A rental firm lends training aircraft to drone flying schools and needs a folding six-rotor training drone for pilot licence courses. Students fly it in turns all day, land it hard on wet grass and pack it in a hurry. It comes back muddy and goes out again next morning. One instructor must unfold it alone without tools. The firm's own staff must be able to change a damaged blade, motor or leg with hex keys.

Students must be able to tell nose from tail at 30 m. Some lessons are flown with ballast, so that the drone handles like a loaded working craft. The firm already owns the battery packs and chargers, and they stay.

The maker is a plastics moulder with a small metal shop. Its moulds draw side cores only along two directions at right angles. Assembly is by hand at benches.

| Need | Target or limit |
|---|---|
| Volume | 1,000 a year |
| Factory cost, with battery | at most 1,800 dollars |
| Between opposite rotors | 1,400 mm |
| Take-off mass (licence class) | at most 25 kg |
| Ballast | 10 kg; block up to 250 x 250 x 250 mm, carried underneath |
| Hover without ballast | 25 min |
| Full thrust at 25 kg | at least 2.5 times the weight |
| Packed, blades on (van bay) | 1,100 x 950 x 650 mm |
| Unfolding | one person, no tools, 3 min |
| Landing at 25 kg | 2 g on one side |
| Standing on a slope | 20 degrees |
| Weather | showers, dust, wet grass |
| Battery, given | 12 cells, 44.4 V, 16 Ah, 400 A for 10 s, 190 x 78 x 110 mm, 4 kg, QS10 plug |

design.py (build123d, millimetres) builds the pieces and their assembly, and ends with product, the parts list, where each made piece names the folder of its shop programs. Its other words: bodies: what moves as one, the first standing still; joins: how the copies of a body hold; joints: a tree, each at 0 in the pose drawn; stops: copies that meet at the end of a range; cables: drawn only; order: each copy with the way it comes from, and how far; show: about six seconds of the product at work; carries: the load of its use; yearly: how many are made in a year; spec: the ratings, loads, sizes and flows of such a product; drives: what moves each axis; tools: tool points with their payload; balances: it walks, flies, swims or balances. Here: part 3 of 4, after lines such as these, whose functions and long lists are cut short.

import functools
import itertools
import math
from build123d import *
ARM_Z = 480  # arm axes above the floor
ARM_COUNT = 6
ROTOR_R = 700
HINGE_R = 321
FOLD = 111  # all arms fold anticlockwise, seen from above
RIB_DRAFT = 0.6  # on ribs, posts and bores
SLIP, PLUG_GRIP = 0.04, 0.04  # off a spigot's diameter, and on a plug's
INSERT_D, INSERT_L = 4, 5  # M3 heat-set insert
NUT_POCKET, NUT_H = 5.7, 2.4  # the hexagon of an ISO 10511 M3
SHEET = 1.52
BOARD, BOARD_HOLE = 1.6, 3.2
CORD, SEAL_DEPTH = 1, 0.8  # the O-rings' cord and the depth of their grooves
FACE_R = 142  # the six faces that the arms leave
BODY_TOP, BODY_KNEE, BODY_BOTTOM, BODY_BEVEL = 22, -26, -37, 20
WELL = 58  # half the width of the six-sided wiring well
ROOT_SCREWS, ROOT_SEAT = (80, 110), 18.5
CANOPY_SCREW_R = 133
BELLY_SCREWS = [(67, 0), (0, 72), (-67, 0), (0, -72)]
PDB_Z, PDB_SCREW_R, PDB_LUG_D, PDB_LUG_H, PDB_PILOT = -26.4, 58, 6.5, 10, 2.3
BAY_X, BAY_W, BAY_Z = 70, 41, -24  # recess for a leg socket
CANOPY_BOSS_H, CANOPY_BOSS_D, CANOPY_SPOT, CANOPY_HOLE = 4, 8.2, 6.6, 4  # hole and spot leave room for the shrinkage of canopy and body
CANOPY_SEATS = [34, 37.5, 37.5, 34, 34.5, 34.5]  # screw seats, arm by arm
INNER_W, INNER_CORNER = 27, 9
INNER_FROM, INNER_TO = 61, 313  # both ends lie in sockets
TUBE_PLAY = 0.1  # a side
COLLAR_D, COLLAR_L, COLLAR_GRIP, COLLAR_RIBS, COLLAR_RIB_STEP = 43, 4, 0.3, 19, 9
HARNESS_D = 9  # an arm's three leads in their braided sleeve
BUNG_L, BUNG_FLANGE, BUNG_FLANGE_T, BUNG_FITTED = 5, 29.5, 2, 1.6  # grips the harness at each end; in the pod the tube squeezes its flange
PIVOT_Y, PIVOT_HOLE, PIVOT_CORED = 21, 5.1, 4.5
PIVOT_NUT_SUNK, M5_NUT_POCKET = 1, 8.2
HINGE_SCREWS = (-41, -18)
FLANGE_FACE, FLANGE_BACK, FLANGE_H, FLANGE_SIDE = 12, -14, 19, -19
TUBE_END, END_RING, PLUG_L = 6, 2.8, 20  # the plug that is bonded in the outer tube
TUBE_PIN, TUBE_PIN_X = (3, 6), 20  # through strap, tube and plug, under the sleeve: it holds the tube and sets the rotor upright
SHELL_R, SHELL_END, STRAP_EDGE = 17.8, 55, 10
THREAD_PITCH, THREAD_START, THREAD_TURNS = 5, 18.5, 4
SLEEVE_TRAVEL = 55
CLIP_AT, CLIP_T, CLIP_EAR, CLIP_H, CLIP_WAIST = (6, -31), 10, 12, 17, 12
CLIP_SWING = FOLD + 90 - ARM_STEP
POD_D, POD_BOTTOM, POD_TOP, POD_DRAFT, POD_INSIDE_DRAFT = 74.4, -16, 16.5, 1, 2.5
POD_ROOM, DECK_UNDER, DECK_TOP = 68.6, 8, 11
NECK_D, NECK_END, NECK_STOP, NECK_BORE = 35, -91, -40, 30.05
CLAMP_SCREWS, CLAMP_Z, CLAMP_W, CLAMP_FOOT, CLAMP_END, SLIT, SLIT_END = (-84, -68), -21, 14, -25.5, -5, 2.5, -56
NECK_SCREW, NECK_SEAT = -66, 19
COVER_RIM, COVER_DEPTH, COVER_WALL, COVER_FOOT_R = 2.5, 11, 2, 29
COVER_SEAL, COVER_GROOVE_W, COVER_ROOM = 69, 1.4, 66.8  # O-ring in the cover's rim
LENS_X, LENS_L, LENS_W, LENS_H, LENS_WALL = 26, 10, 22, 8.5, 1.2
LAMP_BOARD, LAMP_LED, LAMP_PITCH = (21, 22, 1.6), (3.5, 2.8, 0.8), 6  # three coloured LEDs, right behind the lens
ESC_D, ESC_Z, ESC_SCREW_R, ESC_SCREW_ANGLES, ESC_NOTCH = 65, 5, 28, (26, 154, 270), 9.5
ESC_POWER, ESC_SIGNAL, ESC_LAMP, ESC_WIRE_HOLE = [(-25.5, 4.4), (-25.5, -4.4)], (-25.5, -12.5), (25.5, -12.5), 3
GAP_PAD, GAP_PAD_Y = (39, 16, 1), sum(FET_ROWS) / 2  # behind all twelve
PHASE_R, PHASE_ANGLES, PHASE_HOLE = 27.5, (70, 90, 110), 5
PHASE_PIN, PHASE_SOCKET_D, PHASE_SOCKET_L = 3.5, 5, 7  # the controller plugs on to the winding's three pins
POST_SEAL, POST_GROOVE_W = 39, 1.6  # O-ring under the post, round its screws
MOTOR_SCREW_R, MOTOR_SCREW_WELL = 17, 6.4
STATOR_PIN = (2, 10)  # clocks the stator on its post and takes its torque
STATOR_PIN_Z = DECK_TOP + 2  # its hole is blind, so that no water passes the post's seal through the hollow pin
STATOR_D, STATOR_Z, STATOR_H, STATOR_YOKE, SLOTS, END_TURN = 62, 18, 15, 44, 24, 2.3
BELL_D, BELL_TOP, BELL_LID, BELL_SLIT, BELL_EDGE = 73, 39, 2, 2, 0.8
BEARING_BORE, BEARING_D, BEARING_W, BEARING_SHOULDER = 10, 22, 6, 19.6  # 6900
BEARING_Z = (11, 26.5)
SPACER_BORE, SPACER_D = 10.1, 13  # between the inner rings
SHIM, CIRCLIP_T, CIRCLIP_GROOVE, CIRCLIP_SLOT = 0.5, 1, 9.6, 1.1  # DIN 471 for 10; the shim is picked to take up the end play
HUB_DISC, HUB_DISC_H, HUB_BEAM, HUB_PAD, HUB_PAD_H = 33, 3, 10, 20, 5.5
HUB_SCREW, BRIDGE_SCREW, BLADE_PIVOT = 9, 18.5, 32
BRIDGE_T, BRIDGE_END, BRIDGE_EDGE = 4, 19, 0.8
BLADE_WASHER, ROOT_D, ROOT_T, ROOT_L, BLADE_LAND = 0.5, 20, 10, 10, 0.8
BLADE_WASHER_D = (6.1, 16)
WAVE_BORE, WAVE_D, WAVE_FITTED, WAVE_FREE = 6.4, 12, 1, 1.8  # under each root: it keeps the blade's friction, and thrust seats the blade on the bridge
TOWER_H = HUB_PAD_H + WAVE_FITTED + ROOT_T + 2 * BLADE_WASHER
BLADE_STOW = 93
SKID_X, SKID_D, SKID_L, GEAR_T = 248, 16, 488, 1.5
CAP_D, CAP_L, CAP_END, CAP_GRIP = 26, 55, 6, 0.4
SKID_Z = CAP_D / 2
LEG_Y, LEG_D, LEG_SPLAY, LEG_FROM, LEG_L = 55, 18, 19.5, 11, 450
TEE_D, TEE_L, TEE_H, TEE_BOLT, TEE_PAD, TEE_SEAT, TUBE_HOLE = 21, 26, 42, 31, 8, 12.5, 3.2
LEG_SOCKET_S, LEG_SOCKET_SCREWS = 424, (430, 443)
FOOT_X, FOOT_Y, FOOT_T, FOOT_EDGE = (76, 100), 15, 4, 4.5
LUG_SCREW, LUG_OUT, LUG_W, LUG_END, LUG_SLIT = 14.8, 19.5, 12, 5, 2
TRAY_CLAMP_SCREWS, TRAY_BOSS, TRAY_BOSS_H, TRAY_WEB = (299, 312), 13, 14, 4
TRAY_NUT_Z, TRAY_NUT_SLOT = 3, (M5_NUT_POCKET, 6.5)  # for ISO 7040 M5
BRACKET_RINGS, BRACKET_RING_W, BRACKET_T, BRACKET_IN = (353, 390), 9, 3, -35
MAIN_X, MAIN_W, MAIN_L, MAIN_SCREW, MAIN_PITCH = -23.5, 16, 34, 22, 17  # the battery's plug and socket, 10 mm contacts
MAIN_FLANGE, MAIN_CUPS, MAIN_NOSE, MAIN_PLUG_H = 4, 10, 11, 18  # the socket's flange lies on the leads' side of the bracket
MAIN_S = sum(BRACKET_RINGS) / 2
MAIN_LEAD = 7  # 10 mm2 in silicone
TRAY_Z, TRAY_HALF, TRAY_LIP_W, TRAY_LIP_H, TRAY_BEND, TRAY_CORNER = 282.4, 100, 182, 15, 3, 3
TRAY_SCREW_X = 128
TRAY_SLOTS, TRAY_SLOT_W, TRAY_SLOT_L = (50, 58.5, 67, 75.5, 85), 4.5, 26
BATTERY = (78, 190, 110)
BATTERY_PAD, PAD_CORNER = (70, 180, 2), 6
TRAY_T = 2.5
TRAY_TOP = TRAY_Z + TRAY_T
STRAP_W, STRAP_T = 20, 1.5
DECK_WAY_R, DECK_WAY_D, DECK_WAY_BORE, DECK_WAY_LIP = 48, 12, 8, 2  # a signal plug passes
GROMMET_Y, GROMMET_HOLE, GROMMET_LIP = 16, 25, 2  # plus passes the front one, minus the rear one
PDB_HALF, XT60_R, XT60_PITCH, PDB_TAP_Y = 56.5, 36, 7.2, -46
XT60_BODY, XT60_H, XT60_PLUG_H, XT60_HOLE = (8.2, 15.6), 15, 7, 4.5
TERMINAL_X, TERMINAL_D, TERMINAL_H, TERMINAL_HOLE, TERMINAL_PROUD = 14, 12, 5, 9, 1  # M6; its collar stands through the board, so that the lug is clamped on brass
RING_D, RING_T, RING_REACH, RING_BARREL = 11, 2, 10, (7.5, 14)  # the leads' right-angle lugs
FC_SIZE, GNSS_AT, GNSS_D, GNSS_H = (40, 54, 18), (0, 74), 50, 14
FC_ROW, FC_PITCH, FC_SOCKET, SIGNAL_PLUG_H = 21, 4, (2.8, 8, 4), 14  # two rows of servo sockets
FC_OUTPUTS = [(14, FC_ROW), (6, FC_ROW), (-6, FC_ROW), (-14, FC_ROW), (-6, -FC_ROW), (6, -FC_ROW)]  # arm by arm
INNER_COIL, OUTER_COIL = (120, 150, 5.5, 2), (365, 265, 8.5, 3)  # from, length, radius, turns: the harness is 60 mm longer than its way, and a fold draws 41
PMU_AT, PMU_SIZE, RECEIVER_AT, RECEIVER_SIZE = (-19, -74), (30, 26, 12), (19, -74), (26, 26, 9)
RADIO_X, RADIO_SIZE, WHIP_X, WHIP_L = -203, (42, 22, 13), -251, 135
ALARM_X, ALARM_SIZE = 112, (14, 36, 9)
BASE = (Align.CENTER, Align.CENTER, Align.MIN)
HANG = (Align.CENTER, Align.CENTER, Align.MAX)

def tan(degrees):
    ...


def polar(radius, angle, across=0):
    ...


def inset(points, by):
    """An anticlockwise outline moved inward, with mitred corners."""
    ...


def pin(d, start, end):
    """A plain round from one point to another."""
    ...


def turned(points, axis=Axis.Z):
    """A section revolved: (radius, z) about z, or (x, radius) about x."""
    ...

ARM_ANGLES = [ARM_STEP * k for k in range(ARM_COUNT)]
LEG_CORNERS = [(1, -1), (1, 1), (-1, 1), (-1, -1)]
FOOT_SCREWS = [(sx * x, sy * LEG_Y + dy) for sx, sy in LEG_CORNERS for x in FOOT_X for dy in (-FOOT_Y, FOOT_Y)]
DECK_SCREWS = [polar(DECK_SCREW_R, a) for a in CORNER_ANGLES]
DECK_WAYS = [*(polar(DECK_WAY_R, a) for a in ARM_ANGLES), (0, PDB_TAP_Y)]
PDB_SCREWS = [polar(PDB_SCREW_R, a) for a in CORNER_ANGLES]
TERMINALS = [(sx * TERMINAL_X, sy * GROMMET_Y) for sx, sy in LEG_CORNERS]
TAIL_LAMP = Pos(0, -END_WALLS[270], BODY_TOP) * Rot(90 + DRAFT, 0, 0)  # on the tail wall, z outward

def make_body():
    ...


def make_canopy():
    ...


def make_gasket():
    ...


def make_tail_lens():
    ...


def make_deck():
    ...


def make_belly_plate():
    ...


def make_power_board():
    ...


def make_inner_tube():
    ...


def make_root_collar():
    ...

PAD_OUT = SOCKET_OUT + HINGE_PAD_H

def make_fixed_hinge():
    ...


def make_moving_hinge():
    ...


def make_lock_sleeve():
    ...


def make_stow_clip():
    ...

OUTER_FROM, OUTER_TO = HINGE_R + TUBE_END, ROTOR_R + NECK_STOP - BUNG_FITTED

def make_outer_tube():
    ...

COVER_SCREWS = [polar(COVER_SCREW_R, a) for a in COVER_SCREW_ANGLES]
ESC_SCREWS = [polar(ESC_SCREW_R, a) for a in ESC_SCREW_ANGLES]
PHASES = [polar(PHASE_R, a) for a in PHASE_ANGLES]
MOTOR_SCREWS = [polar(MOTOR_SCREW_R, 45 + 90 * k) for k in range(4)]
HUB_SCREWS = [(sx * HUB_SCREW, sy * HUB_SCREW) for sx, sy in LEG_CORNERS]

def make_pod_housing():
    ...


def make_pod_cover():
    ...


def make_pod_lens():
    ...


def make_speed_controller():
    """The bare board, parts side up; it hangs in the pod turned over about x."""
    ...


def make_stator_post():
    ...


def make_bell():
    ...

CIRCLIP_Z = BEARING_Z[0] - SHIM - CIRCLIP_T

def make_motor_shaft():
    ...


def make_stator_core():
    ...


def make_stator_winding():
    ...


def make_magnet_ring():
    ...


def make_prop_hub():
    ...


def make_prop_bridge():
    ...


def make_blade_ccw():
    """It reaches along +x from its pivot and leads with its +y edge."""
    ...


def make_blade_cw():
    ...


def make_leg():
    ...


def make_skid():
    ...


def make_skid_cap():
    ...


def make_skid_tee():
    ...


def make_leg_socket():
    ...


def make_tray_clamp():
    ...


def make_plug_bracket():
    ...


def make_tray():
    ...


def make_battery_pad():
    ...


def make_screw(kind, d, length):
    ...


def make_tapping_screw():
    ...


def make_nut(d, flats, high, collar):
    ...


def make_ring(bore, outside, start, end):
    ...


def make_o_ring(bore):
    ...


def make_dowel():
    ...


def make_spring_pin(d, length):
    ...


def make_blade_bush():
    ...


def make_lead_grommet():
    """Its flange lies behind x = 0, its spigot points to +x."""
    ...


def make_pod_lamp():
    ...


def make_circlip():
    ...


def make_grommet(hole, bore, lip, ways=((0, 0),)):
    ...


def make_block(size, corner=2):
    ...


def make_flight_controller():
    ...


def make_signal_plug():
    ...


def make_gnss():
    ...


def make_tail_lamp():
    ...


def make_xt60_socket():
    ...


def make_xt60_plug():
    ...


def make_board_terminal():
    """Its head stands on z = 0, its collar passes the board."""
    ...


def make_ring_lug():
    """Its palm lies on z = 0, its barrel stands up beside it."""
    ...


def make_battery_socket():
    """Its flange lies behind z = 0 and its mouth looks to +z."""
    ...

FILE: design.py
def make_battery_plug(size):
    with BuildPart() as plug:
        add(make_block(size, 3))
        Box(MAIN_W - 3 + PLUG_GRIP, MAIN_L - 3 + PLUG_GRIP, MAIN_NOSE - 0.2, align=HANG)
    return plug.part


def make_battery():
    w, l, h = BATTERY
    with BuildPart() as pack:
        Box(w, l, h, align=BASE)
        fillet(pack.edges(), 3)
        for way in (1, -1):  # the shrink sleeve leaves the end plates bare
            with BuildSketch(Plane.XZ.offset(way * l / 2)):
                with Locations((0, h / 2)):
                    RectangleRounded(w - 22, h - 24, 16)
            extrude(amount=-way, mode=Mode.SUBTRACT)
    return pack.part


def make_strap():
    w, h = BATTERY[0], BATTERY[2] + BATTERY_PAD[2]
    x = TRAY_SLOTS[-1] - TRAY_SLOT_W / 2
    inside = [(-x, 0), (x, 0), (x, TRAY_T + 0.2), (w / 2 - 0.6, TRAY_T + h), (0.6 - w / 2, TRAY_T + h), (-x, TRAY_T + 0.2)]
    with BuildPart() as strap:
        with BuildSketch(Plane.XZ):
            Polygon(*inset(inside, -STRAP_T), align=None)
            Polygon(*inside, align=None, mode=Mode.SUBTRACT)
        extrude(amount=STRAP_W / 2, both=True)
    return strap.part


def make_radio():
    l, _, h = RADIO_SIZE
    with BuildPart() as radio:
        add(make_block(RADIO_SIZE, 1.5))
        add(pin(6, (-l / 2, 0, h / 2), (-l / 2 - 6, 0, h / 2)))  # SMA
    return radio.part


def make_whip():
    x = WHIP_X - RADIO_X
    with BuildPart() as whip:
        add(turned([(0, -WHIP_L + 5), (1.6, -WHIP_L + 5), (2.2, -0.75 * WHIP_L), (4.5, -0.55 * WHIP_L), (4.5, 4), (3.5, 5), (0, 5)]))
        add(pin(8.5, (0, 0, 0), (-x - RADIO_SIZE[0] / 2 - 1, 0, 0)))
        add(pin(6 - PLUG_GRIP, (-x - RADIO_SIZE[0] / 2 - 6, 0, 0), (-x, 0, 0)), mode=Mode.SUBTRACT)
    return whip.part


def make_cable_tie():
    _, w, h = RADIO_SIZE
    with BuildSketch() as bundle:
        RectangleRounded(INNER_W, INNER_W, INNER_CORNER)
        Polygon((-INNER_W / 2, INNER_CORNER - INNER_W / 2), (-INNER_W / 2, -INNER_W / 2), (-w / 2, -INNER_W / 2 - h), (w / 2, -INNER_W / 2 - h), (INNER_W / 2, -INNER_W / 2), (INNER_W / 2, INNER_CORNER - INNER_W / 2), align=None)
    with BuildPart() as tie:
        with BuildSketch(Plane.YZ):
            add(bundle.sketch)
            offset(amount=1.3)
            with Locations((0, -INNER_W / 2 - h - 2.8)):
                Rectangle(8, 5.6)
            add(bundle.sketch, mode=Mode.SUBTRACT)
        extrude(amount=2.4, both=True)
    return tie.part


# ================================================================ places
HUB = Pos(0, 0, ARM_Z)
ARMS = [HUB * Rot(0, 0, a) for a in ARM_ANGLES]
HINGES = [arm * Pos(HINGE_R, 0, 0) for arm in ARMS]
PODS = [arm * Pos(ROTOR_R, 0, 0) for arm in ARMS]
ROTORS = [pod * Rot(0, 0, -a) for pod, a in zip(PODS, ARM_ANGLES)]
PROPS = [rotor * Pos(0, 0, BELL_TOP) for rotor in ROTORS]
BLADES = [[prop * Rot(0, 0, a) * Pos(BLADE_PIVOT, 0, TOWER_H - BLADE_WASHER - ROOT_T / 2) for a in (0, 180)] for prop in PROPS]
LEGS = [Pos(sx * SKID_X, sy * LEG_Y, SKID_Z) * Rot(0, 0, 90 - 90 * sx) * Rot(0, -LEG_SPLAY, 0) for sx, sy in LEG_CORNERS]
SKIDS = [Pos(sx * SKID_X, 0, SKID_Z) * Rot(0, 0, 90 - 90 * sx) * Rot(0, -LEG_SPLAY, 0) for sx in (1, -1)]
REAR_LEGS = [LEGS[0], LEGS[3]]
MAINS = [leg * Pos(MAIN_X, 0, MAIN_S) * Rot(turn, 0, 0) * Pos(0, 0, -BRACKET_T / 2) for leg, turn in zip(REAR_LEGS, (90, -90))]  # mouths to the tail
XT60S = [arm * Pos(XT60_R, 0, PDB_Z) for arm in ARMS]
CLAMPS = [(leg, s) for leg in LEGS for s in (*LEG_SOCKET_SCREWS, *TRAY_CLAMP_SCREWS)] + [(leg, s) for leg in REAR_LEGS for s in BRACKET_RINGS]
DECK = HUB * Pos(0, 0, BODY_TOP + SHEET)
RADIO = Pos(RADIO_X, 0, ARM_Z - INNER_W / 2 - RADIO_SIZE[2])
BALANCE_PLUG = Pos(54, -112, 283) * Rot(0, -30, 0)
RED_ARMS, GREEN_ARMS = (1, 2), (0, 3, 4, 5)
OVER, FROM_LEFT, FROM_RIGHT = Rot(180, 0, 0), Rot(90, 0, 0), Rot(-90, 0, 0)  # a screw's head looks down, to -y, to +y
LUGS = [HUB * Pos(x, y, PDB_Z - BOARD - TERMINAL_PROUD) * Rot(0, 0, 180 if x > 0 else 0) * OVER for x, y in TERMINALS]  # barrels inward and down
WELL_WALL = WELL - PDB_Z * tan(RIB_DRAFT)  # at the height of the arms

if __name__ == "__main__":
    cap8, cap12, cap14 = (make_screw("cap", 3, length) for length in (8, 12, 14))
    button6, button8, button30 = (make_screw("button", 3, length) for length in (6, 8, 30))
    insert, lock_nut, lock_nut5 = make_ring(3, INSERT_D, -INSERT_L, 0), make_nut(3, 5.5, NUT_H, 1.6), make_nut(5, 8, 4.7, 1.5)
    lens, lamp, skid_cap = make_pod_lens(), make_pod_lamp(), make_skid_cap()
    copies = lambda piece, places: [place * piece for place in places]
    assembly = Compound(children=[
        HUB * make_body(),  # Body-1
        HUB * make_canopy(),  # Canopy-1
        HUB * Pos(0, 0, BODY_TOP) * make_gasket(),  # Canopy gasket-1
        *copies(insert, [arm * Pos(CANOPY_SCREW_R, 0, seat - CANOPY_BOSS_H) for arm, seat in zip(ARMS, CANOPY_SEATS)]),  # Insert
        *copies(insert, [HUB * Pos(*p, BODY_TOP) for p in DECK_SCREWS]),  # Insert

        *copies(insert, [HUB * Pos(*p, BODY_BOTTOM) * OVER for p in BELLY_SCREWS]),  # Insert
        *copies(insert, [HUB * Pos(*p, BAY_Z) * OVER for p in FOOT_SCREWS]),  # Insert
        *copies(button8, [arm * Pos(CANOPY_SCREW_R, 0, seat) for arm, seat in zip(ARMS, CANOPY_SEATS)]),  # Canopy screw
        HUB * TAIL_LAMP * make_tail_lens(),  # Tail lens-1
        HUB * TAIL_LAMP * make_tail_lamp(),  # Tail lamp-1
        HUB * Pos(0, 0, PDB_Z - BOARD) * make_power_board(),  # Power board-1
        *copies(make_tapping_screw(), [HUB * Pos(*p, PDB_Z - BOARD) * OVER for p in PDB_SCREWS]),  # Board screw
        *copies(make_board_terminal(), [HUB * Pos(*p, PDB_Z) for p in TERMINALS]),  # Board terminal
        *copies(make_ring_lug(), LUGS),  # Ring lug
        *copies(make_screw("button", 6, 8), [at * Pos(0, 0, RING_T) for at in LUGS]),  # Terminal screw
        *copies(make_xt60_socket(), XT60S),  # Arm socket
        *copies(make_xt60_plug(), [at * Pos(0, 0, XT60_H) for at in XT60S]),  # Arm plug
        HUB * Pos(0, 0, BODY_BOTTOM - SHEET) * make_belly_plate(),  # Belly plate-1
        *copies(make_grommet(GROMMET_HOLE, RING_BARREL[0], GROMMET_LIP, [(TERMINAL_X - RING_REACH, 0), (RING_REACH - TERMINAL_X, 0)]), [HUB * Pos(0, y, BODY_BOTTOM - SHEET) for y in (GROMMET_Y, -GROMMET_Y)]),  # Grommet
        HUB * Pos(0, 0, BODY_TOP) * make_deck(),  # Deck-1
        *copies(make_grommet(DECK_WAY_D, DECK_WAY_BORE, DECK_WAY_LIP), [HUB * Pos(*p, BODY_TOP) for p in DECK_WAYS]),  # Deck grommet
        *copies(button6, [DECK * Pos(*p) for p in DECK_SCREWS] + [HUB * Pos(*p, BODY_BOTTOM - SHEET) * OVER for p in BELLY_SCREWS]),  # Plate screw
        DECK * make_flight_controller(),  # Flight controller-1
        *copies(make_signal_plug(), [DECK * Pos(*p, FC_SIZE[2]) for p in FC_OUTPUTS]),  # Signal plug
        DECK * Pos(*GNSS_AT) * make_gnss(),  # Satellite unit-1
        DECK * Pos(*PMU_AT) * make_block(PMU_SIZE),  # Power module-1
        DECK * Pos(*RECEIVER_AT) * make_block(RECEIVER_SIZE),  # Receiver-1
        RADIO * make_radio(),  # Data radio-1
        RADIO * Pos(WHIP_X - RADIO_X, 0, RADIO_SIZE[2] / 2) * make_whip(),  # Antenna-1
        Pos(RADIO_X, 0, ARM_Z) * make_cable_tie(),  # Cable tie-1
        *copies(make_inner_tube(), ARMS),  # Inner tube
        *copies(make_root_collar(), [arm * Pos(FACE_R, 0, 0) for arm in ARMS]),  # Root collar
        *copies(cap8, [arm * side * Pos(r, 0, ROOT_SEAT) for arm in ARMS for side in (Pos(), OVER) for r in ROOT_SCREWS]),  # Root screw
        *copies(make_fixed_hinge(), HINGES),  # Fixed hinge
        *copies(button8, [at * side * Pos(x, 0, PAD_OUT) for at in HINGES for side in (Pos(), FROM_LEFT, FROM_RIGHT) for x in HINGE_SCREWS]),  # Hinge screw
        *copies(make_moving_hinge(), HINGES),  # Moving hinge
        *copies(make_screw("cap", 5, 45), [at * Pos(0, PIVOT_Y, FLANGE_H + 1) for at in HINGES]),  # Pivot bolt
        *copies(make_ring(5.3, 10, 0, 1), [at * Pos(0, PIVOT_Y, FLANGE_H) for at in HINGES]),  # Pivot washer
        *copies(lock_nut5, [at * Pos(0, PIVOT_Y, PIVOT_NUT_SUNK - FLANGE_H) * OVER for at in HINGES]),  # Pivot nut
        *copies(make_lock_sleeve(), HINGES),  # Lock sleeve
        *copies(make_stow_clip(), [at * Pos(*CLIP_AT) * FROM_LEFT for at in HINGES]),  # Stow clip
        *copies(make_screw("button", 4, 40), [at * Pos(*CLIP_AT, CLIP_H) for at in HINGES]),  # Clip bolt
        *copies(make_nut(4, 7, 3.2, 1.8), [at * Pos(*CLIP_AT, -CLIP_H) * OVER for at in HINGES]),  # Clip nut
        *copies(make_outer_tube(), ARMS),  # Outer tube
        *copies(make_spring_pin(*TUBE_PIN), [at * Pos(TUBE_PIN_X, SHELL_R - TUBE_PLAY, 0) * FROM_LEFT for at in HINGES]),  # Tube pin
        *copies(make_lead_grommet(), [pod * Pos(NECK_STOP, 0, 0) for pod in PODS] + [arm * Pos(WELL_WALL, 0, 0) for arm in ARMS]),  # Lead grommet
        *copies(make_pod_housing(), PODS),  # Pod housing
        *copies(cap12, [pod * Pos(x, -CLAMP_W / 2 - 0.15, CLAMP_Z) * FROM_LEFT for pod in PODS for x in CLAMP_SCREWS]),  # Pod clamp screw
        *copies(button6, [pod * Pos(NECK_SCREW, 0, NECK_SEAT) for pod in PODS]),  # Pod lock screw
        *copies(make_ring(PHASE_PIN, PHASE_HOLE + COLLAR_GRIP, DECK_UNDER - 1, DECK_TOP + 1), [pod * Pos(*p) for pod in PODS for p in PHASES]),  # Phase sleeve
        *copies(make_speed_controller(), [pod * Pos(0, 0, ESC_Z) * OVER for pod in PODS]),  # Speed controller
        *copies(make_ring(PHASE_PIN - PLUG_GRIP, PHASE_SOCKET_D - SLIP, ESC_Z - PHASE_SOCKET_L, ESC_Z), [pod * Pos(*p) for pod in PODS for p in PHASES]),  # Phase socket
        *copies(make_block(GAP_PAD, 1), [pod * Pos(0, GAP_PAD_Y, ESC_Z) for pod in PODS]),  # Gap pad
        *copies(button6, [pod * Pos(*p, ESC_Z - BOARD) * OVER for pod in PODS for p in ESC_SCREWS]),  # Controller screw
        *copies(make_pod_cover(), [pod * Pos(0, 0, POD_BOTTOM) for pod in PODS]),  # Pod cover
        *copies(make_o_ring(COVER_SEAL), [pod * Pos(0, 0, POD_BOTTOM - SEAL_DEPTH / 2) for pod in PODS]),  # Cover seal
        *copies(button8, [pod * Pos(*p, POD_BOTTOM - COVER_RIM) * OVER for pod in PODS for p in COVER_SCREWS]),  # Cover screw
        *copies(lens, [PODS[k] * Pos(0, 0, POD_BOTTOM) for k in GREEN_ARMS]),  # Green lens
        *copies(lens, [PODS[k] * Pos(0, 0, POD_BOTTOM) for k in RED_ARMS]),  # Red lens
        *copies(lamp, [PODS[k] * Pos(0, 0, POD_BOTTOM) for k in GREEN_ARMS]),  # Green lamp
        *copies(lamp, [PODS[k] * Pos(0, 0, POD_BOTTOM) for k in RED_ARMS]),  # Red lamp
        *copies(make_stator_post(), PODS),  # Stator post
        *copies(make_o_ring(POST_SEAL), [pod * Pos(0, 0, DECK_TOP - SEAL_DEPTH / 2) for pod in PODS]),  # Post seal
        *copies(make_spring_pin(*STATOR_PIN), [pod * Pos(MOTOR_SCREW_R, 0, STATOR_PIN_Z) for pod in PODS]),  # Stator pin
        *copies(button8, [pod * Pos(*p, DECK_UNDER) * OVER for pod in PODS for p in MOTOR_SCREWS]),  # Motor screw
        *copies(make_stator_core(), PODS),  # Stator core
        *copies(make_stator_winding(), PODS),  # Stator winding
        *copies(make_ring(14.2, BEARING_D, 0, BEARING_W), [pod * Pos(0, 0, z) for pod in PODS for z in BEARING_Z]),  # Bearing outer ring
        *copies(make_ring(BEARING_BORE, 13.8, 0, BEARING_W), [pod * Pos(0, 0, z) for pod in PODS for z in BEARING_Z]),  # Bearing inner ring
        *copies(make_ring(SPACER_BORE, SPACER_D, BEARING_Z[0] + BEARING_W, BEARING_Z[1]), ROTORS),  # Bearing spacer
        *copies(make_magnet_ring(), ROTORS),  # Magnet ring
        *copies(make_bell(), ROTORS),  # Bell
        *copies(make_motor_shaft(), ROTORS),  # Motor shaft
        *copies(make_ring(10.05, 13.8, -SHIM, 0), [at * Pos(0, 0, BEARING_Z[0]) for at in ROTORS]),  # Shim
        *copies(make_circlip(), [at * Pos(0, 0, CIRCLIP_Z) for at in ROTORS]),  # Circlip
        *copies(make_prop_hub(), PROPS),  # Prop hub
        *copies(cap8, [at * Pos(*p, HUB_DISC_H) for at in PROPS for p in HUB_SCREWS]),  # Hub screw
        *copies(make_dowel(), [at * Pos(x, 0, 0) for at in PROPS for x in (BLADE_PIVOT, -BLADE_PIVOT)]),  # Blade pin
        *copies(make_ring(*BLADE_WASHER_D, 0, BLADE_WASHER), [at * Pos(0, 0, z) for pair in BLADES for z in (-ROOT_T / 2 - BLADE_WASHER, ROOT_T / 2) for at in pair]),  # Blade washer
        *copies(make_ring(WAVE_BORE, WAVE_D, -WAVE_FITTED, 0), [at * Pos(0, 0, -ROOT_T / 2 - BLADE_WASHER) for pair in BLADES for at in pair]),  # Wave spring
        *copies(make_blade_cw(), [at for pair in BLADES[0::2] for at in pair]),  # Blade CW
        *copies(make_blade_ccw(), [at for pair in BLADES[1::2] for at in pair]),  # Blade CCW
        *copies(make_blade_bush(), [at for pair in BLADES for at in pair]),  # Blade bush
        *copies(make_prop_bridge(), [at * Pos(0, 0, TOWER_H) for at in PROPS]),  # Prop bridge
        *copies(cap12, [at * Pos(x, 0, TOWER_H + BRIDGE_T) for at in PROPS for x in (BRIDGE_SCREW, -BRIDGE_SCREW)]),  # Bridge screw
        *copies(make_leg_socket(), LEGS),  # Leg socket
        *copies(cap8, [HUB * Pos(*p, BAY_Z - FOOT_T) * OVER for p in FOOT_SCREWS]),  # Foot screw
        *copies(make_leg(), LEGS),  # Leg
        *copies(make_tray_clamp(), LEGS),  # Tray clamp
        *copies(make_plug_bracket(), REAR_LEGS),  # Plug bracket
        *copies(cap14, [leg * Pos(LUG_SCREW, -LUG_W / 2, s) * FROM_LEFT for leg, s in CLAMPS]),  # Clamp screw
        *copies(lock_nut, [leg * Pos(LUG_SCREW, LUG_W / 2 - NUT_H, s) * FROM_RIGHT * Rot(0, 0, 30) for leg, s in CLAMPS]),  # Clamp nut
        *copies(make_skid_tee(), LEGS),  # Skid tee
        *copies(button30, [leg * Pos(0, -TEE_SEAT, TEE_BOLT) * FROM_LEFT for leg in LEGS]),  # Tee bolt
        *copies(lock_nut, [leg * Pos(0, TEE_SEAT, TEE_BOLT) * FROM_RIGHT for leg in LEGS]),  # Tee nut
        *copies(button30, [leg * Rot(0, 90, 0) * Pos(0, 0, TEE_SEAT) for leg in LEGS]),  # Skid bolt
        *copies(lock_nut, [leg * Rot(0, -90, 0) * Pos(0, 0, TEE_SEAT) for leg in LEGS]),  # Skid nut
        *copies(make_skid(), SKIDS),  # Skid
        *copies(skid_cap, [Pos(x, SKID_L / 2 + CAP_END - CAP_L, SKID_Z) * FROM_RIGHT for x in (SKID_X, -SKID_X)]),  # Red skid cap
        *copies(skid_cap, [Pos(x, CAP_L - CAP_END - SKID_L / 2, SKID_Z) * FROM_LEFT for x in (SKID_X, -SKID_X)]),  # Black skid cap
        Pos(0, 0, TRAY_Z) * make_tray(),  # Tray-1
        *copies(lock_nut5, [Pos(sx * TRAY_SCREW_X, sy * LEG_Y, TRAY_TOP + TRAY_NUT_Z) * Rot(0, 0, 90) for sx, sy in LEG_CORNERS]),  # Tray nut
        *copies(make_screw("button", 5, 16), [Pos(sx * TRAY_SCREW_X, sy * LEG_Y, TRAY_Z) * OVER for sx, sy in LEG_CORNERS]),  # Tray screw
        *copies(make_block(ALARM_SIZE, 1), [Pos(x, 0, TRAY_TOP) for x in (ALARM_X, -ALARM_X)]),  # Cell alarm
        Pos(0, 0, TRAY_TOP) * make_battery_pad(),  # Battery pad-1
        Pos(0, 0, TRAY_TOP + BATTERY_PAD[2]) * make_battery(),  # Battery-1
        *copies(make_strap(), [Pos(0, y, TRAY_Z) for y in (-LEG_Y, LEG_Y)]),  # Battery strap
        *copies(make_battery_socket(), MAINS),  # Battery socket
        *copies(button6, [at * Pos(0, y, BRACKET_T) for at in MAINS for y in (MAIN_SCREW, -MAIN_SCREW)]),  # Socket screw
        MAINS[0] * Pos(0, 0, MAIN_NOSE) * make_battery_plug((MAIN_W, MAIN_L, MAIN_PLUG_H)),  # Battery plug-1
        MAINS[1] * Pos(0, 0, MAIN_NOSE) * make_battery_plug((MAIN_W + 4, MAIN_L + 2, 5)),  # Socket cap-1
        BALANCE_PLUG * make_block((28, 4, 8), 0.5),  # Balance plug-1
    ])


# ================================================================ product
def named(piece, first, count=1):
    return [f"{piece}-{first + n}" for n in range(count)]


def of(piece, k, each=1):
    """The copies of a piece on arm or leg k."""
    return named(piece, each * k + 1, each)


def point(place, *at):
    return [round(v, 3) for v in (place * Pos(*at)).position]


def heading(place, *way):
    return [round(v, 5) for v in ((place * Pos(*way)).position - place.position).normalized()]


def blades(k):
    return of("Blade CCW" if k % 2 else "Blade CW", k // 2, 2)


def coloured(piece, k):
    """The lens or the lamp of arm k."""
    return f"Red {piece}-{RED_ARMS.index(k) + 1}" if k in RED_ARMS else f"Green {piece}-{GREEN_ARMS.index(k) + 1}"


def made(folder, material, finish, **more):
    return {"folder": folder, "material": material, "finish": finish, **more}


def unit(name, material, finish, grams, **more):
    return {"bought": name, "material": material, "finish": finish, "grams": grams, **more}


def steel(name):
    return {"bought": name, "finish": "stainless steel"}


def tapped(start, end, d=3, pitch=0.5):
    return {"male": False, "d": d, "pitch": pitch, "from": list(start), "to": list(end)}


NYLON, BLACK, ANODISED = "PA6-GF30", "#26272a plastic", "#232427 anodised"
MOTOR = "frameless brushless outrunner motor 6215, 180 KV, 24 slots, 28 magnets, 50 V, 3.5 N m peak, varnished class H winding with 3.5 mm phase pins"
pieces = {
    "Body": made("body", NYLON, BLACK),
    "Canopy": made("canopy", "ASA", "#1450e6 plastic"),
    "Canopy gasket": made("gasket", "foam", "black rubber"),  # closed-cell EPDM, adhesive on its underside
    "Tail lens": made("tail_lens", "PC", "#35e052 plastic"),
    "Deck": made("deck", "aluminium 5052-H32", ANODISED),
    "Belly plate": made("belly_plate", "aluminium 5052-H32", ANODISED),
    "Power board": made("power_board", "FR4", "green"),
    "Inner tube": made("inner_tube", "aluminium 6061-T6", ANODISED),
    "Root collar": made("root_collar", "rubber EPDM", "black rubber"),
    "Fixed hinge": made("fixed_hinge", NYLON, BLACK),
    "Moving hinge": made("moving_hinge", NYLON, BLACK),
    "Lock sleeve": made("lock_sleeve", NYLON, BLACK),
    "Stow clip": made("stow_clip", "PA6", BLACK),
    "Pod housing": made("pod_housing", "aluminium A380", "black paint"),
    "Pod cover": made("pod_cover", NYLON, BLACK),
    "Green lens": made("pod_lens", "PC", "#35e052 plastic"),
    "Red lens": made("pod_lens", "PC", "#f0323c plastic"),
    "Speed controller": made("speed_controller", "FR4", "green"),
    "Stator post": made("stator_post", "aluminium 6061-T6", ANODISED),
    "Bell": made("bell", "aluminium 6061-T6", ANODISED),
    "Motor shaft": made("motor_shaft", "stainless steel 303", "stainless steel"),
    "Prop hub": made("prop_hub", "aluminium 6061-T6", ANODISED),
    "Prop bridge": made("prop_bridge", "aluminium 6061-T6", ANODISED),
    "Blade CW": made("blade_cw", NYLON, "#3c3d40 plastic"),
    "Blade CCW": made("blade_ccw", NYLON, "#3c3d40 plastic"),
    "Leg socket": made("leg_socket", NYLON, BLACK),
    "Leg": made("leg", "aluminium 6061-T6", ANODISED),
    "Skid": made("skid", "aluminium 6061-T6", ANODISED),
    "Skid tee": made("skid_tee", NYLON, BLACK),
    "Red skid cap": made("skid_cap", "rubber EPDM", "#f0323c plastic"),
    "Black skid cap": made("skid_cap", "rubber EPDM", "black rubber"),
    "Tray": made("tray", "aluminium 5052-H32", ANODISED),
    "Battery pad": made("battery_pad", "foam", "black rubber"),  # closed-cell EPDM, as the gasket
    "Tray clamp": made("tray_clamp", NYLON, BLACK),
    "Plug bracket": made("plug_bracket", NYLON, BLACK),
    "Outer tube": unit("woven carbon fibre tube 30 x 27, cut to length and drilled", "carbon fibre", "#2b2c2f plastic", 69),
    "Stator core": unit(MOTOR, "laminated silicon steel", "steel", 170),
    "Stator winding": unit(MOTOR, "copper", "copper", 72),
    "Magnet ring": unit(MOTOR, "steel ring with neodymium magnets", "blackened steel", 116),
    "Bearing outer ring": {"bought": "BEARING 6900"},  # sealed on both sides, clearance C3
    "Bearing inner ring": {"bought": "BEARING 6900"},
    "Bearing spacer": unit("ground bearing spacer sleeve 10.1 x 13 x 9.5, steel", "steel", "steel", 3.9),
    "Stator pin": unit("slotted spring pin ISO 8752 2 x 10, heavy duty, 2.82 kN", "spring steel", "oiled spring steel", 0.146, flexible=True),
    "Tube pin": unit("slotted spring pin ISO 8752 3 x 6, stainless, 4.4 kN", "stainless spring steel", "stainless steel", 0.2, flexible=True),
    "Blade pin": unit("hardened dowel pin 6 m6 x 20, martensitic stainless steel, ISO 8734", "hardened stainless steel, 52 HRC", "ground steel", 4.44),
    "Blade bush": unit("plain bronze bush 6 x 8 x 10, ISO 4379", "phosphor bronze", "bronze", 1.9),
    "Post seal": {"bought": f"ORING {POST_SEAL}x{CORD}"},
    "Cover seal": {"bought": f"ORING {COVER_SEAL}x{CORD}"},
    "Shim": unit("shim washer 10 x 13.8 x 0.5, steel", "steel", "steel", 0.3),
    "Circlip": unit("shaft circlip DIN 471 10 x 1, groove 9.6 x 1.1", "spring steel", "blackened spring steel", 0.43),
    "Blade washer": unit("acetal washer 6.1 x 16 x 0.5", "acetal (POM)", "black plastic", 0.12),
    "Wave spring": unit(f"crest-to-crest wave spring {WAVE_BORE} x {WAVE_D}, {WAVE_FREE} free, 75 N/mm, 60 N at {WAVE_FITTED}", "stainless steel", "stainless steel", 0.25),
    "Phase sleeve": unit("silicone sleeve 5.3 x 3.5 x 5", "silicone", "black rubber", 0.07),
    "Phase socket": unit("3.5 mm bullet socket, gold-plated, 80 A", "brass", "brass", 0.6),
    "Gap pad": unit("thermal gap pad 39 x 16 x 1, 6 W/mK", "silicone", "grey rubber", 1.9),
    "Green lamp": unit("LED lamp module on an aluminium board, three green LEDs, 12 V 0.7 W", "aluminium", "white paint", 2.2),
    "Red lamp": unit("LED lamp module on an aluminium board, three red LEDs, 12 V 0.7 W", "aluminium", "white paint", 2.2),
    "Pivot washer": {"bought": "ISO7089 M5", "finish": "brass"},
    "Pivot bolt": steel("ISO4762 M5x45"),
    "Pivot nut": steel("ISO7040 M5"),
    **{name: steel("ISO10511 M3") for name in ("Tee nut", "Skid nut", "Clamp nut")},
    "Insert": {"bought": "INSERT M3x5"},
    "Tray nut": steel("ISO7040 M5"),
    "Board screw": steel("TAPPING 2.9x9.5"),
    **{name: steel("ISO7380 M3x30") for name in ("Tee bolt", "Skid bolt")},
    "Clamp screw": steel("ISO4762 M3x14"),
    "Clip bolt": steel("ISO7380 M4x40"),
    "Clip nut": steel("ISO10511 M4"),
    "Tray screw": steel("ISO7380 M5x16"),
    # these are locked with medium threadlocker, which is not drawn
    **{name: steel("ISO7380 M3x6") for name in ("Plate screw", "Pod lock screw", "Controller screw", "Socket screw")},
    **{name: steel("ISO7380 M3x8") for name in ("Canopy screw", "Cover screw", "Hinge screw", "Motor screw")},
    **{name: steel("ISO4762 M3x8") for name in ("Root screw", "Hub screw", "Foot screw")},
    "Terminal screw": steel("ISO7380 M6x8"),
    **{name: steel("ISO4762 M3x12") for name in ("Pod clamp screw", "Bridge screw")},
    "Grommet": unit("split rubber grommet for a 25 mm hole, 1.5 mm panel, two 7.5 mm ways 8 apart on one cut, made to order", "rubber", "black rubber", 3.9, flexible=True),
    "Deck grommet": unit("rubber grommet for a 12 mm hole, 12 x 8, 1.5 mm panel", "rubber", "black rubber", 0.91, flexible=True),
    "Lead grommet": unit("split rubber strain relief grommet for an 18 mm hole and a 9 mm cable, flange 29.5", "rubber", "black rubber", 2.6),
    "Arm socket": unit("XT60 board socket, 60 A", "nylon and brass", "yellow plastic", 4),
    "Arm plug": unit("XT60 plug, 60 A", "nylon and brass", "yellow plastic", 3.5),
    "Signal plug": unit("3-way servo plug, 2.54 mm pitch", "nylon", "black plastic", 0.4),
    "Board terminal": unit("M6 board screw terminal, tinned brass, 250 A", "brass", "tin", 4.5, threads=[tapped((0, 0, -BOARD - TERMINAL_PROUD), (0, 0, TERMINAL_H), 6, 1)]),
    "Ring lug": unit("right-angle ring terminal lug M6 for 10 mm2, tinned copper", "copper", "tin", 4.5),
    "Battery socket": unit("QS10 panel socket, 180 A lasting, 400 A for 10 s", "nylon and brass", "#f2a81c plastic", 34, threads=[tapped((0, y, 0), (0, y, -MAIN_FLANGE)) for y in (MAIN_SCREW, -MAIN_SCREW)]),
    "Battery plug": unit("QS10 anti-spark plug, 180 A lasting, 400 A for 10 s", "nylon and brass", "black plastic", 30),
    "Socket cap": unit("QS10 dust cap", "rubber", "#4a4d50 plastic", 6),
    "Balance plug": unit("13-way balance plug, 2 mm pitch", "nylon", "white plastic", 2),
    "Battery": unit("lithium polymer battery pack 12S, 44.4 V, 16 Ah, 25 C, with protection board, thermistor and a slow 175 A fuse that holds 400 A for 10 s", "lithium polymer cells", "#5d6165 plastic", 4000),
    "Battery strap": unit("hook-and-loop battery strap 20 x 600", "nylon webbing", "black fabric", 12, flexible=True),
    "Cell alarm": unit("battery low-voltage alarm module, 6 cells", "plastic", "black plastic", 9),
    "Flight controller": unit("flight controller with gyroscopes, accelerometers and barometer, 8 outputs, 5 V 2 W", "aluminium", "dark grey paint", 60),
    "Satellite unit": unit("satellite positioning and compass module, 5 V 0.5 W", "plastic", "black plastic", 45),
    "Power module": unit("power module, 60 V in, 5 V 3 A out, with voltage sensor, shunt amplifier for 400 A and fuse", "aluminium", "black paint", 35),
    "Receiver": unit("2.4 GHz control receiver module with instructor link, 5 V 0.5 W", "plastic", "black plastic", 14),
    "Tail lamp": unit("status LED lamp module, 5 V 1 W", "plastic", "green", 6),
    "Data radio": unit("telemetry radio module, 5 V 1 W, SMA socket", "aluminium", "white paint", 24),
    "Antenna": unit("whip antenna, right-angle SMA plug", "plastic", "black plastic", 13),
    "Cable tie": unit("cable tie 4.8 x 200, nylon, 220 N", "pa66", "black plastic", 1.45, flexible=True),
}

ARM_INDEX = range(ARM_COUNT)
UP, DOWN = [0, 0, 1], [0, 0, -1]
UNLOCKED = 360 * SLEEVE_TRAVEL / THREAD_PITCH
CLEAR_FOLD = 60  # the next arm is folded so far first, to make room for this arm's pod
SPIN = [1 if k % 2 else -1 for k in ARM_INDEX]  # seen from above, + is anticlockwise


def stowed(k):
    """Arm k with its hub across the tube and both blades laid back along it."""
    return {f"rotor {k + 1}": (90 + ARM_ANGLES[k]) % 360, f"blade {k + 1}a": BLADE_STOW, f"blade {k + 1}b": -BLADE_STOW}


bodies, joints, stops, drives, joins = {"frame": ["Body-1"]}, [], [], [], []
for k in ARM_INDEX:
    n, after = k + 1, (k + 1) % ARM_COUNT
    one = lambda piece: f"{piece}-{n}"
    bodies[f"arm {n}"] = [*map(one, ("Moving hinge", "Outer tube", "Tube pin", "Lead grommet", "Pod housing", "Pod lock screw", "Speed controller", "Gap pad", "Pod cover", "Cover seal",
                                     "Stator post", "Post seal", "Stator pin", "Stator core", "Stator winding")), coloured("lens", k), coloured("lamp", k),
                          *of("Phase sleeve", k, 3), *of("Phase socket", k, 3), *of("Pod clamp screw", k, 2), *of("Controller screw", k, 3), *of("Cover screw", k, 4), *of("Motor screw", k, 4), *of("Bearing outer ring", k, 2)]
    bodies[f"sleeve {n}"], bodies[f"clip {n}"] = [one("Lock sleeve")], [one("Stow clip")]
    bodies[f"rotor {n}"] = [*map(one, ("Bell", "Magnet ring", "Motor shaft", "Bearing spacer", "Shim", "Circlip", "Prop hub", "Prop bridge")),
                            *of("Bearing inner ring", k, 2), *of("Hub screw", k, 4), *of("Blade pin", k, 2), *of("Bridge screw", k, 2), *of("Blade washer", k, 4), *of("Wave spring", k, 2)]
    joints += [
        {"name": f"fold {n}", "type": "hinge", "on": "frame", "moves": f"arm {n}", "at": point(HINGES[k], 0, PIVOT_Y, 0), "axis": UP, "range": [0, FOLD],
         "after": {f"lock {n}": UNLOCKED, f"lock {after + 1}": UNLOCKED, **stowed(k), **stowed(after), **stowed((k + 2) % ARM_COUNT), f"fold {after + 1}": CLEAR_FOLD}},
        {"name": f"lock {n}", "type": "screw", "on": f"arm {n}", "moves": f"sleeve {n}", "at": point(HINGES[k], FLANGE_FACE, 0, 0), "axis": heading(ARMS[k], 1, 0, 0),
         "pitch": THREAD_PITCH, "range": [0, UNLOCKED], "comes_out": True},  # off its thread after some four turns, it slides the rest
        {"name": f"clip {n}", "type": "hinge", "on": "frame", "moves": f"clip {n}", "at": point(HINGES[k], *CLIP_AT, 0), "axis": UP, "range": [0, CLIP_SWING],
         "holds_by": [one("Stow clip"), one("Clip bolt")]},
        {"name": f"rotor {n}", "type": "hinge", "on": f"arm {n}", "moves": f"rotor {n}", "at": point(PODS[k], 0, 0, STATOR_Z), "axis": UP}]
    stops += [{"joint": f"fold {n}", "at": FOLD, "between": [one("Moving hinge"), one("Fixed hinge")]},
              {"joint": f"fold {n}", "at": 0, "between": [one("Outer tube"), one("Fixed hinge")]},
              {"joint": f"lock {n}", "at": 0, "between": [one("Lock sleeve"), one("Fixed hinge")]},
              *({"joint": f"clip {n}", "at": at, "between": [one("Stow clip"), one("Fixed hinge")]} for at in (0, CLIP_SWING))]
    for letter, blade, bush, at, washer in zip("ab", blades(k), of("Blade bush", k, 2), BLADES[k], of("Blade washer", k, 4)):
        bodies[f"blade {n}{letter}"] = [blade, bush]
        joins.append([blade, bush, "overmould"])
        joints.append({"name": f"blade {n}{letter}", "type": "hinge", "on": f"rotor {n}", "moves": f"blade {n}{letter}", "at": point(at, 0, 0, 0), "axis": UP,
                       "range": [-BLADE_STOW, BLADE_STOW], "holds_by": [blade, washer]})  # the wave spring presses them together
    drives.append({"joint": f"rotor {n}", "by": [one("Stator core"), one("Magnet ring")], "rated": 1.6, "peak": 3.5, "speed": 36000})
    joins += [[one("Root collar"), one("Inner tube"), "press"], [one("Outer tube"), one("Moving hinge"), "glue"], [one("Tube pin"), one("Moving hinge"), "press"],
              [one("Lead grommet"), one("Pod housing"), "press"], [f"Lead grommet-{n + ARM_COUNT}", "Body-1", "press"],
              [one("Pod housing"), one("Outer tube"), "clamp"], *([sleeve, one("Pod housing"), "press"] for sleeve in of("Phase sleeve", k, 3)),
              *([socket, one("Speed controller"), "solder"] for socket in of("Phase socket", k, 3)),
              [coloured("lens", k), one("Pod cover"), "glue"], [coloured("lamp", k), coloured("lens", k), "glue"],
              [one("Stator core"), one("Stator post"), "glue"], [one("Stator pin"), one("Stator post"), "press"],
              [one("Gap pad"), one("Speed controller"), "glue"],  # by its own tack
              [one("Magnet ring"), one("Bell"), "glue"], [one("Motor shaft"), one("Bell"), "press"], [one("Circlip"), one("Motor shaft"), "snap"],
              *([ring, one("Stator post"), "press"] for ring in of("Bearing outer ring", k, 2)), *([dowel, one("Prop hub"), "press"] for dowel in of("Blade pin", k, 2)),
              [one("Arm socket"), "Power board-1", "solder"],
              [one("Arm plug"), one("Arm socket"), "press"], [one("Signal plug"), "Flight controller-1", "press"]]  # plugs hold by their sprung contacts
for k in range(4):
    joins += [[f"Leg socket-{k + 1}", f"Leg-{k + 1}", "clamp"], [f"Tray clamp-{k + 1}", f"Leg-{k + 1}", "clamp"], [f"Board terminal-{k + 1}", "Power board-1", "solder"]]
for n, leg in ((1, "Leg-1"), (2, "Leg-4")):
    joins += [[f"Plug bracket-{n}", leg, "clamp"], [f"Red skid cap-{n}", f"Skid-{n}", "press"], [f"Black skid cap-{n}", f"Skid-{n}", "press"],
              [f"Grommet-{n}", "Belly plate-1", "snap"],
              [f"Cell alarm-{n}", "Tray-1", "glue"], [f"Battery strap-{n}", "Tray-1", "tie"], [f"Battery strap-{n}", "Battery-1", "tie"]]  # all three by hook-and-loop
joins += [[grommet, "Deck-1", "snap"] for grommet in named("Deck grommet", 1, len(DECK_WAYS))]
joins += [[insert, "Body-1", "press"] for insert in named("Insert", 1, 30)]  # knurled and melted in
joins += [[f"{box}-1", "Deck-1", "glue"] for box in ("Flight controller", "Satellite unit", "Power module", "Receiver")]  # by damping foam tape
joins += [["Battery pad-1", "Tray-1", "glue"], ["Canopy gasket-1", "Body-1", "glue"], ["Tail lens-1", "Body-1", "glue"], ["Tail lamp-1", "Tail lens-1", "glue"],
          ["Cable tie-1", "Inner tube-4", "tie"], ["Cable tie-1", "Data radio-1", "tie"], ["Socket cap-1", "Battery socket-2", "press"],
          ["Battery plug-1", "Battery socket-1", "press"],  # by its sprung contacts
          ["Antenna-1", "Data radio-1", "press"]]  # by its SMA nut


# ---------------------------------------------------------------- order of assembly
def put(copies, way=None, travel=None, **more):
    return {"put": [copies] if isinstance(copies, str) else copies, **({"from": way, "travel": travel} if way else {}), **more}

def pod_steps(k):
    """The motor is built on its post, screwed into the housing and closed in with its controller, which plugs on to its pins.

    Each bearing is pressed by its outer ring and the shaft slides in. The harness is soldered to the controller on the bench; its plugs go out
    through the neck, and the split grommet is closed round it there.
    """
    one = lambda piece: f"{piece}-{k + 1}"
    outer, inner = of("Bearing outer ring", k, 2), of("Bearing inner ring", k, 2)
    return [
        {"group": f"bell {k + 1}", "steps": [put(one("Bell")), put(one("Motor shaft"), UP, 40), put(one("Magnet ring"), DOWN, 30)]},
        {"group": f"motor {k + 1}", "steps": [
            put(one("Stator post")), put(one("Stator pin"), UP, 15), put([outer[1], inner[1]], UP, 20), put([one("Stator core"), one("Stator winding")], UP, 40),
            put(f"@bell {k + 1}", UP, 40), put(one("Bearing spacer"), DOWN, 25), put([outer[0], inner[0]], DOWN, 20), put(one("Shim"), DOWN, 10), put(one("Circlip"), DOWN, 10)]},
        {"group": f"controller {k + 1}", "steps": [put(one("Speed controller")), put(of("Phase socket", k, 3), DOWN, 10), put(one("Gap pad"), UP, 10)]},
        {"group": f"cover {k + 1}", "steps": [put(one("Pod cover")), put(coloured("lens", k), UP, 15), put(coloured("lamp", k), UP, 10), put(one("Cover seal"), UP, 10)]},
        {"group": f"pod {k + 1}", "steps": [
            put(one("Pod housing")), put(of("Phase sleeve", k, 3), UP, 15), put(one("Post seal"), UP, 15), put(f"@motor {k + 1}", UP, 30), put(of("Motor screw", k, 4), DOWN, 40),
            put(f"@controller {k + 1}", DOWN, 40), put(of("Controller screw", k, 3), DOWN, 40), put(one("Lead grommet"), heading(ARMS[k], -1, 0, 0), 60),
            put(f"@cover {k + 1}", DOWN, 20), put(of("Cover screw", k, 4), DOWN, 20)]}]


def arm_steps(k):
    """The harness goes in with the pod, plugs first, through both tubes into the well, where its second grommet is closed round it."""
    one = lambda piece: f"{piece}-{k + 1}"
    out, back, left, right = (heading(ARMS[k], *way) for way in ((1, 0, 0), (-1, 0, 0), (0, 1, 0), (0, -1, 0)))
    screws, roots = of("Hinge screw", k, 6), of("Root screw", k, 4)
    far = lambda way, length: [length * v for v in way]
    return [
        put(one("Inner tube"), out, 90), put(roots[:2], UP, 30), put(roots[2:], DOWN, 40), put(one("Root collar"), out, 180), put(one("Fixed hinge"), out, 60),
        put(screws[:2], UP, 15), put(screws[2:4], right, 15), put(screws[4:], left, 15),
        {"group": f"outer arm {k + 1}", "steps": [put(one("Moving hinge")), put(one("Outer tube"), out, 60), put(one("Tube pin"), left, 12)]},
        put(f"@outer arm {k + 1}", left, 50), put(one("Pivot washer"), UP, 10), put(one("Pivot bolt"), UP, 50), put(one("Pivot nut"), DOWN, 12),
        put(one("Lock sleeve"), path=[far(out, 5 * THREAD_PITCH), far(out, 320)], lead=THREAD_PITCH, at=point(HINGES[k], 0, 0, 0)),
        put(one("Stow clip"), path=[far(heading(ARMS[k], -1, -2, 0), 30)]), put(one("Clip bolt"), UP, 45), put(one("Clip nut"), DOWN, 12),
        put(f"@pod {k + 1}", out, 60), put(one("Pod lock screw"), UP, 15), put(of("Pod clamp screw", k, 2), right, 20),
        put(f"Lead grommet-{k + 1 + ARM_COUNT}", path=[far(back, 8), far(UP, 45)])]


def leg_steps(k):
    one = lambda piece: f"{piece}-{k + 1}"
    down, nut_side, head_side = (heading(LEGS[k], *way) for way in ((0, 0, -1), (0, 1, 0), (0, -1, 0)))
    clamp = lambda first, count: [put(named("Clamp nut", first, count), nut_side, 12), put(named("Clamp screw", first, count), head_side, 20)]
    steps = [{"group": f"leg {k + 1}", "steps": [put(one("Leg socket")), put(one("Leg"), down, 50), *clamp(4 * k + 1, 2)]}, put(f"@leg {k + 1}", DOWN, 30), put(of("Foot screw", k, 4), DOWN, 15)]
    if k in (0, 3):
        n = 1 + k // 3
        steps += [put(f"Plug bracket-{n}", down, 400), *clamp(15 + 2 * n, 2), put(f"Battery socket-{n}", [0, 1, 0], 20), put(of("Socket screw", n - 1, 2), [0, -1, 0], 15)]
    return steps + [{"group": f"tray clamp {k + 1}", "steps": [put(one("Tray clamp")), put(one("Tray nut"), nut_side, 15)]}, put(f"@tray clamp {k + 1}", down, 320), *clamp(4 * k + 3, 2),
                    put(one("Skid tee"), down, 40), put(one("Tee nut"), nut_side, 10), put(one("Tee bolt"), head_side, 35)]


def prop_steps(k):
    washers = of("Blade washer", k, 4)
    return [{"group": f"hub {k + 1}", "steps": [put(f"Prop hub-{k + 1}"), put(of("Blade pin", k, 2), UP, 20)]},
            put(f"@hub {k + 1}", UP, 15), put(of("Hub screw", k, 4), UP, 25), put(of("Wave spring", k, 2), UP, 20), put(washers[:2], UP, 20),
            *(step for blade, bush in zip(blades(k), of("Blade bush", k, 2))
              for step in ({"group": f"bushed {blade}", "steps": [put(bush), put(blade, UP, 15)]}, put(f"@bushed {blade}", UP, 20))), put(washers[2:], UP, 15),
            put(f"Prop bridge-{k + 1}", UP, 15), put(of("Bridge screw", k, 2), UP, 20)]


order = [
    *(step for k in ARM_INDEX for step in pod_steps(k)),
    {"group": "power board", "steps": [put("Power board-1"), put(named("Arm socket", 1, 6), UP, 15), put(named("Board terminal", 1, 4), UP, 10)]},
    {"group": "tail lamp", "steps": [put("Tail lens-1"), put("Tail lamp-1", heading(TAIL_LAMP, 0, 0, -1), 10)]},
    put("Body-1"), put(named("Insert", 1, 10), UP, 15), put(named("Insert", 11, 20), DOWN, 25),
    put("@power board", DOWN, 40), put(named("Board screw", 1, 4), DOWN, 30),
    put(named("Ring lug", 1, 4), DOWN, 20), put(named("Terminal screw", 1, 4), DOWN, 20),  # the two looms are made on the bench; their lugs pass the belly plate's holes
    put("Belly plate-1", DOWN, 15), put(named("Plate screw", 5, 4), DOWN, 15), put(named("Grommet", 1, 2), DOWN, 10),  # split, they close round the lugs' barrels
    *(step for k in range(4) for step in leg_steps(k)),
    *(step for n in (1, 2) for step in (put(f"Skid-{n}", [0, 1, 0], 330), put(of("Skid nut", n - 1, 2), heading(SKIDS[n - 1], -1, 0, 0), 8),
                                          put(of("Skid bolt", n - 1, 2), heading(SKIDS[n - 1], 1, 0, 0), 35))),
    put(named("Red skid cap", 1, 2), [0, 1, 0], 55), put(named("Black skid cap", 1, 2), [0, -1, 0], 55),
    *(step for k in ARM_INDEX for step in arm_steps(k)),
    put(named("Arm plug", 1, 6), UP, 45),
    {"group": "tray", "steps": [put("Tray-1"), put("Battery pad-1", UP, 20)]},
    put("@tray", path=[[0, 0, -20], [0, -220, 0]]), put(named("Tray screw", 1, 4), DOWN, 20), put(named("Cell alarm", 1, 2), path=[[0, 0, 20]]),
    {"group": "deck", "steps": [put("Deck-1"), put(named("Deck grommet", 1, len(DECK_WAYS)), UP, 10)]},
    put("@deck", UP, 20), put(named("Plate screw", 1, 4), UP, 15), put(["Flight controller-1", "Satellite unit-1", "Power module-1", "Receiver-1"], UP, 20),
    put(named("Signal plug", 1, ARM_COUNT), UP, 10),
    put("@tail lamp", heading(TAIL_LAMP, 0, 1, 0), 30), put("Canopy gasket-1", UP, 40), put("Canopy-1", UP, 40), put(named("Canopy screw", 1, 6), UP, 15),
    {"group": "radio", "steps": [put("Data radio-1"), put("Antenna-1", [-1, 0, 0], 8)]}, put("@radio", DOWN, 20), put("Cable tie-1", in_place="tied"),
    put("Battery-1", path=[[0, 0, 16], [0, -220, 0]]), put(named("Battery strap", 1, 2), in_place="threaded"), put("Balance plug-1", [0, -1, 0], 20),
    *(step for k in ARM_INDEX for step in prop_steps(k)),
    put(["Battery plug-1", "Socket cap-1"], [0, -1, 0], 20)]


# ---------------------------------------------------------------- cables
# 44.4 V rail: battery (400 A) with its slow 175 A fuse, 10 mm2 pair, QS10 on a rear leg (the spare one is in parallel and capped), 10 mm2 pair,
#   ring lugs on the power board's M6 terminals. It carries 31 A in hover and 70 A at 25 kg; plug and leads bear 180 A, so the fuse guards them.
#   All six drives at their peak draw 330 A, which heats the leads by 5 K a second. The board's shunt measures it for the power module,
#   and the flight controller throttles back to 150 A after 5 s.
#   Six 12 AWG pairs go from 60 A fuses and XT60s on that board through the arms to the speed controllers: 5 A each in hover
#   (2700 rpm, 23 N, 0.7 N m), 12 A at 25 kg and 55 A for seconds (6000 rpm, 113 N, 3.2 N m).
#   Each controller plugs on to its motor's three phase pins: 30 A lasting for 1.6 N m, 66 A for 3.5 N m. It limits that current by a shunt in each leg,
#   derates by its thermistor, stops on a stall and governs the speed to 6000 rpm. It finds the rotor from the phases, so there is no encoder or brake.
# 12 V rail in each pod: the controller's converter, 0.3 A, for its gate drivers and for the lamp, which it flashes while disarmed.
# 5 V rail: power module, 3 A, fed from a 2 A fuse on the power board. It supplies the flight controller, and through that the receiver, satellite unit,
#   data radio and tail lamp, by which it signals its state. One signal lead goes from the flight controller to each speed controller.
# An arm's three leads run in one braided sleeve, gripped at both ends; its helix gives what the fold draws, and takes it back.
# Stop: no button. The motors stop on disarm, and the battery plug isolates everything.
#   On loss of signal the flight controller lands the craft and stops the motors only on the ground.
def way(body, place, *stations):
    """Stations (x, y, z, dx, dy, dz) of a cable in the frame of that place."""
    return [[body, point(place, *s[:3]), heading(place, *s[3:])] for s in stations]


def cable(d, colour, *runs):
    return {"d": d, "finish": f"{colour} rubber", "through": [station for run in runs for station in run]}


def coil(start, length, radius, turns):
    """Stations of the harness along an arm, a quarter turn apart; the helix opens from the axis and closes on it again."""
    rise, quarters = length / (2 * math.pi * turns), 4 * turns
    radii = [radius * min(1, (min(n, quarters - n) + 1) / 2) for n in range(quarters + 1)]
    return [(start + length * n / quarters, *polar(r, 90 * n - 90), rise, *polar(r, 90 * n)) for n, r in enumerate(radii)]


def harness(k, y=0, z=0):
    """The way of an arm's harness from grommet to grommet, or of a lead that lies so far off its middle."""
    arm, straight = ARMS[k] * Pos(0, y, z), lambda *places: [(x, 0, 0, 1, 0, 0) for x in places]
    return (way("frame", arm, *straight(WELL_WALL - BUNG_FLANGE_T, INNER_COIL[0] - 20), *coil(*INNER_COIL), *straight(INNER_TO - 15))
            + way(f"arm {k + 1}", arm, *straight(OUTER_FROM + PLUG_L / 2), *coil(*OUTER_COIL), *straight(ROTOR_R + NECK_STOP - BUNG_FLANGE_T, ROTOR_R + NECK_STOP + BUNG_L)))


WORLD = Pos()
ESC_UNDER = ESC_Z - BOARD
cables = []
for k in ARM_INDEX:
    arm, pod, outer = ARMS[k], PODS[k], f"arm {k + 1}"
    plug_top = PDB_Z + XT60_H + XT60_PLUG_H
    cables.append(cable(HARNESS_D, "black", harness(k)))
    for colour, side, (x, y) in zip(("red", "black"), (1, -1), ESC_POWER):
        cables.append(cable(4, colour, way("frame", arm, (XT60_R, side * XT60_PITCH / 2, plug_top, 1, 0, 1)), harness(k, side * 2.05, -1), way(outer, pod, (x, y, ESC_UNDER, 1, 0, 1.2))))
        cables.append(cable(1.2, colour, way(outer, pod, (LENS_X - 3 + side, -LAMP_PITCH - 2, POD_BOTTOM + LAMP_BOARD[2], *UP), (ESC_LAMP[0], ESC_LAMP[1] + side * 0.65, ESC_UNDER, *UP))))
    output, grommet, top = Vector(*FC_OUTPUTS[k]), Vector(*DECK_WAYS[k]), FC_SIZE[2] - FC_SOCKET[2] + SIGNAL_PLUG_H
    cables.append(cable(2, "white", way("frame", DECK, (*FC_OUTPUTS[k], top, *UP), (*(output + grommet) / 2 + (0, 0, top + 10), *(grommet - output)), (*DECK_WAYS[k], top - 4, *DOWN)),
                        way("frame", arm, (DECK_WAY_R, 0, 11, *DOWN)), harness(k, 0, 2.4), way(outer, pod, (-30, -6, -2, 0.3, -1, -1), (-27, -12, -7, 1, -0.6, 0), (*ESC_SIGNAL, ESC_UNDER, *UP))))
battery_tail, lead_z, plug_back = 1 - BATTERY[1] / 2, ARM_Z + BODY_BOTTOM - 27, MAIN_NOSE + MAIN_PLUG_H
for lug, (sx, side) in zip(LUGS, LEG_CORNERS):
    bend = (sx * 93, -8, 380, -0.3 * sx, 1, 1) if side > 0 else (sx * 107, -21, 371, 0, 0.2, 1)
    cables.append(cable(MAIN_LEAD, "red" if side > 0 else "black", way("frame", MAINS[sx < 0], (0, sx * side * MAIN_PITCH / 2, -MAIN_CUPS, *DOWN)),
                        way("frame", WORLD, bend, (sx * 60, side * GROMMET_Y, lead_z - 1, -sx, 0, 0.1), (sx * 25, side * GROMMET_Y, lead_z, -sx, 0, 0)), way("frame", lug, (RING_REACH, 0, RING_BARREL[1], *DOWN))))
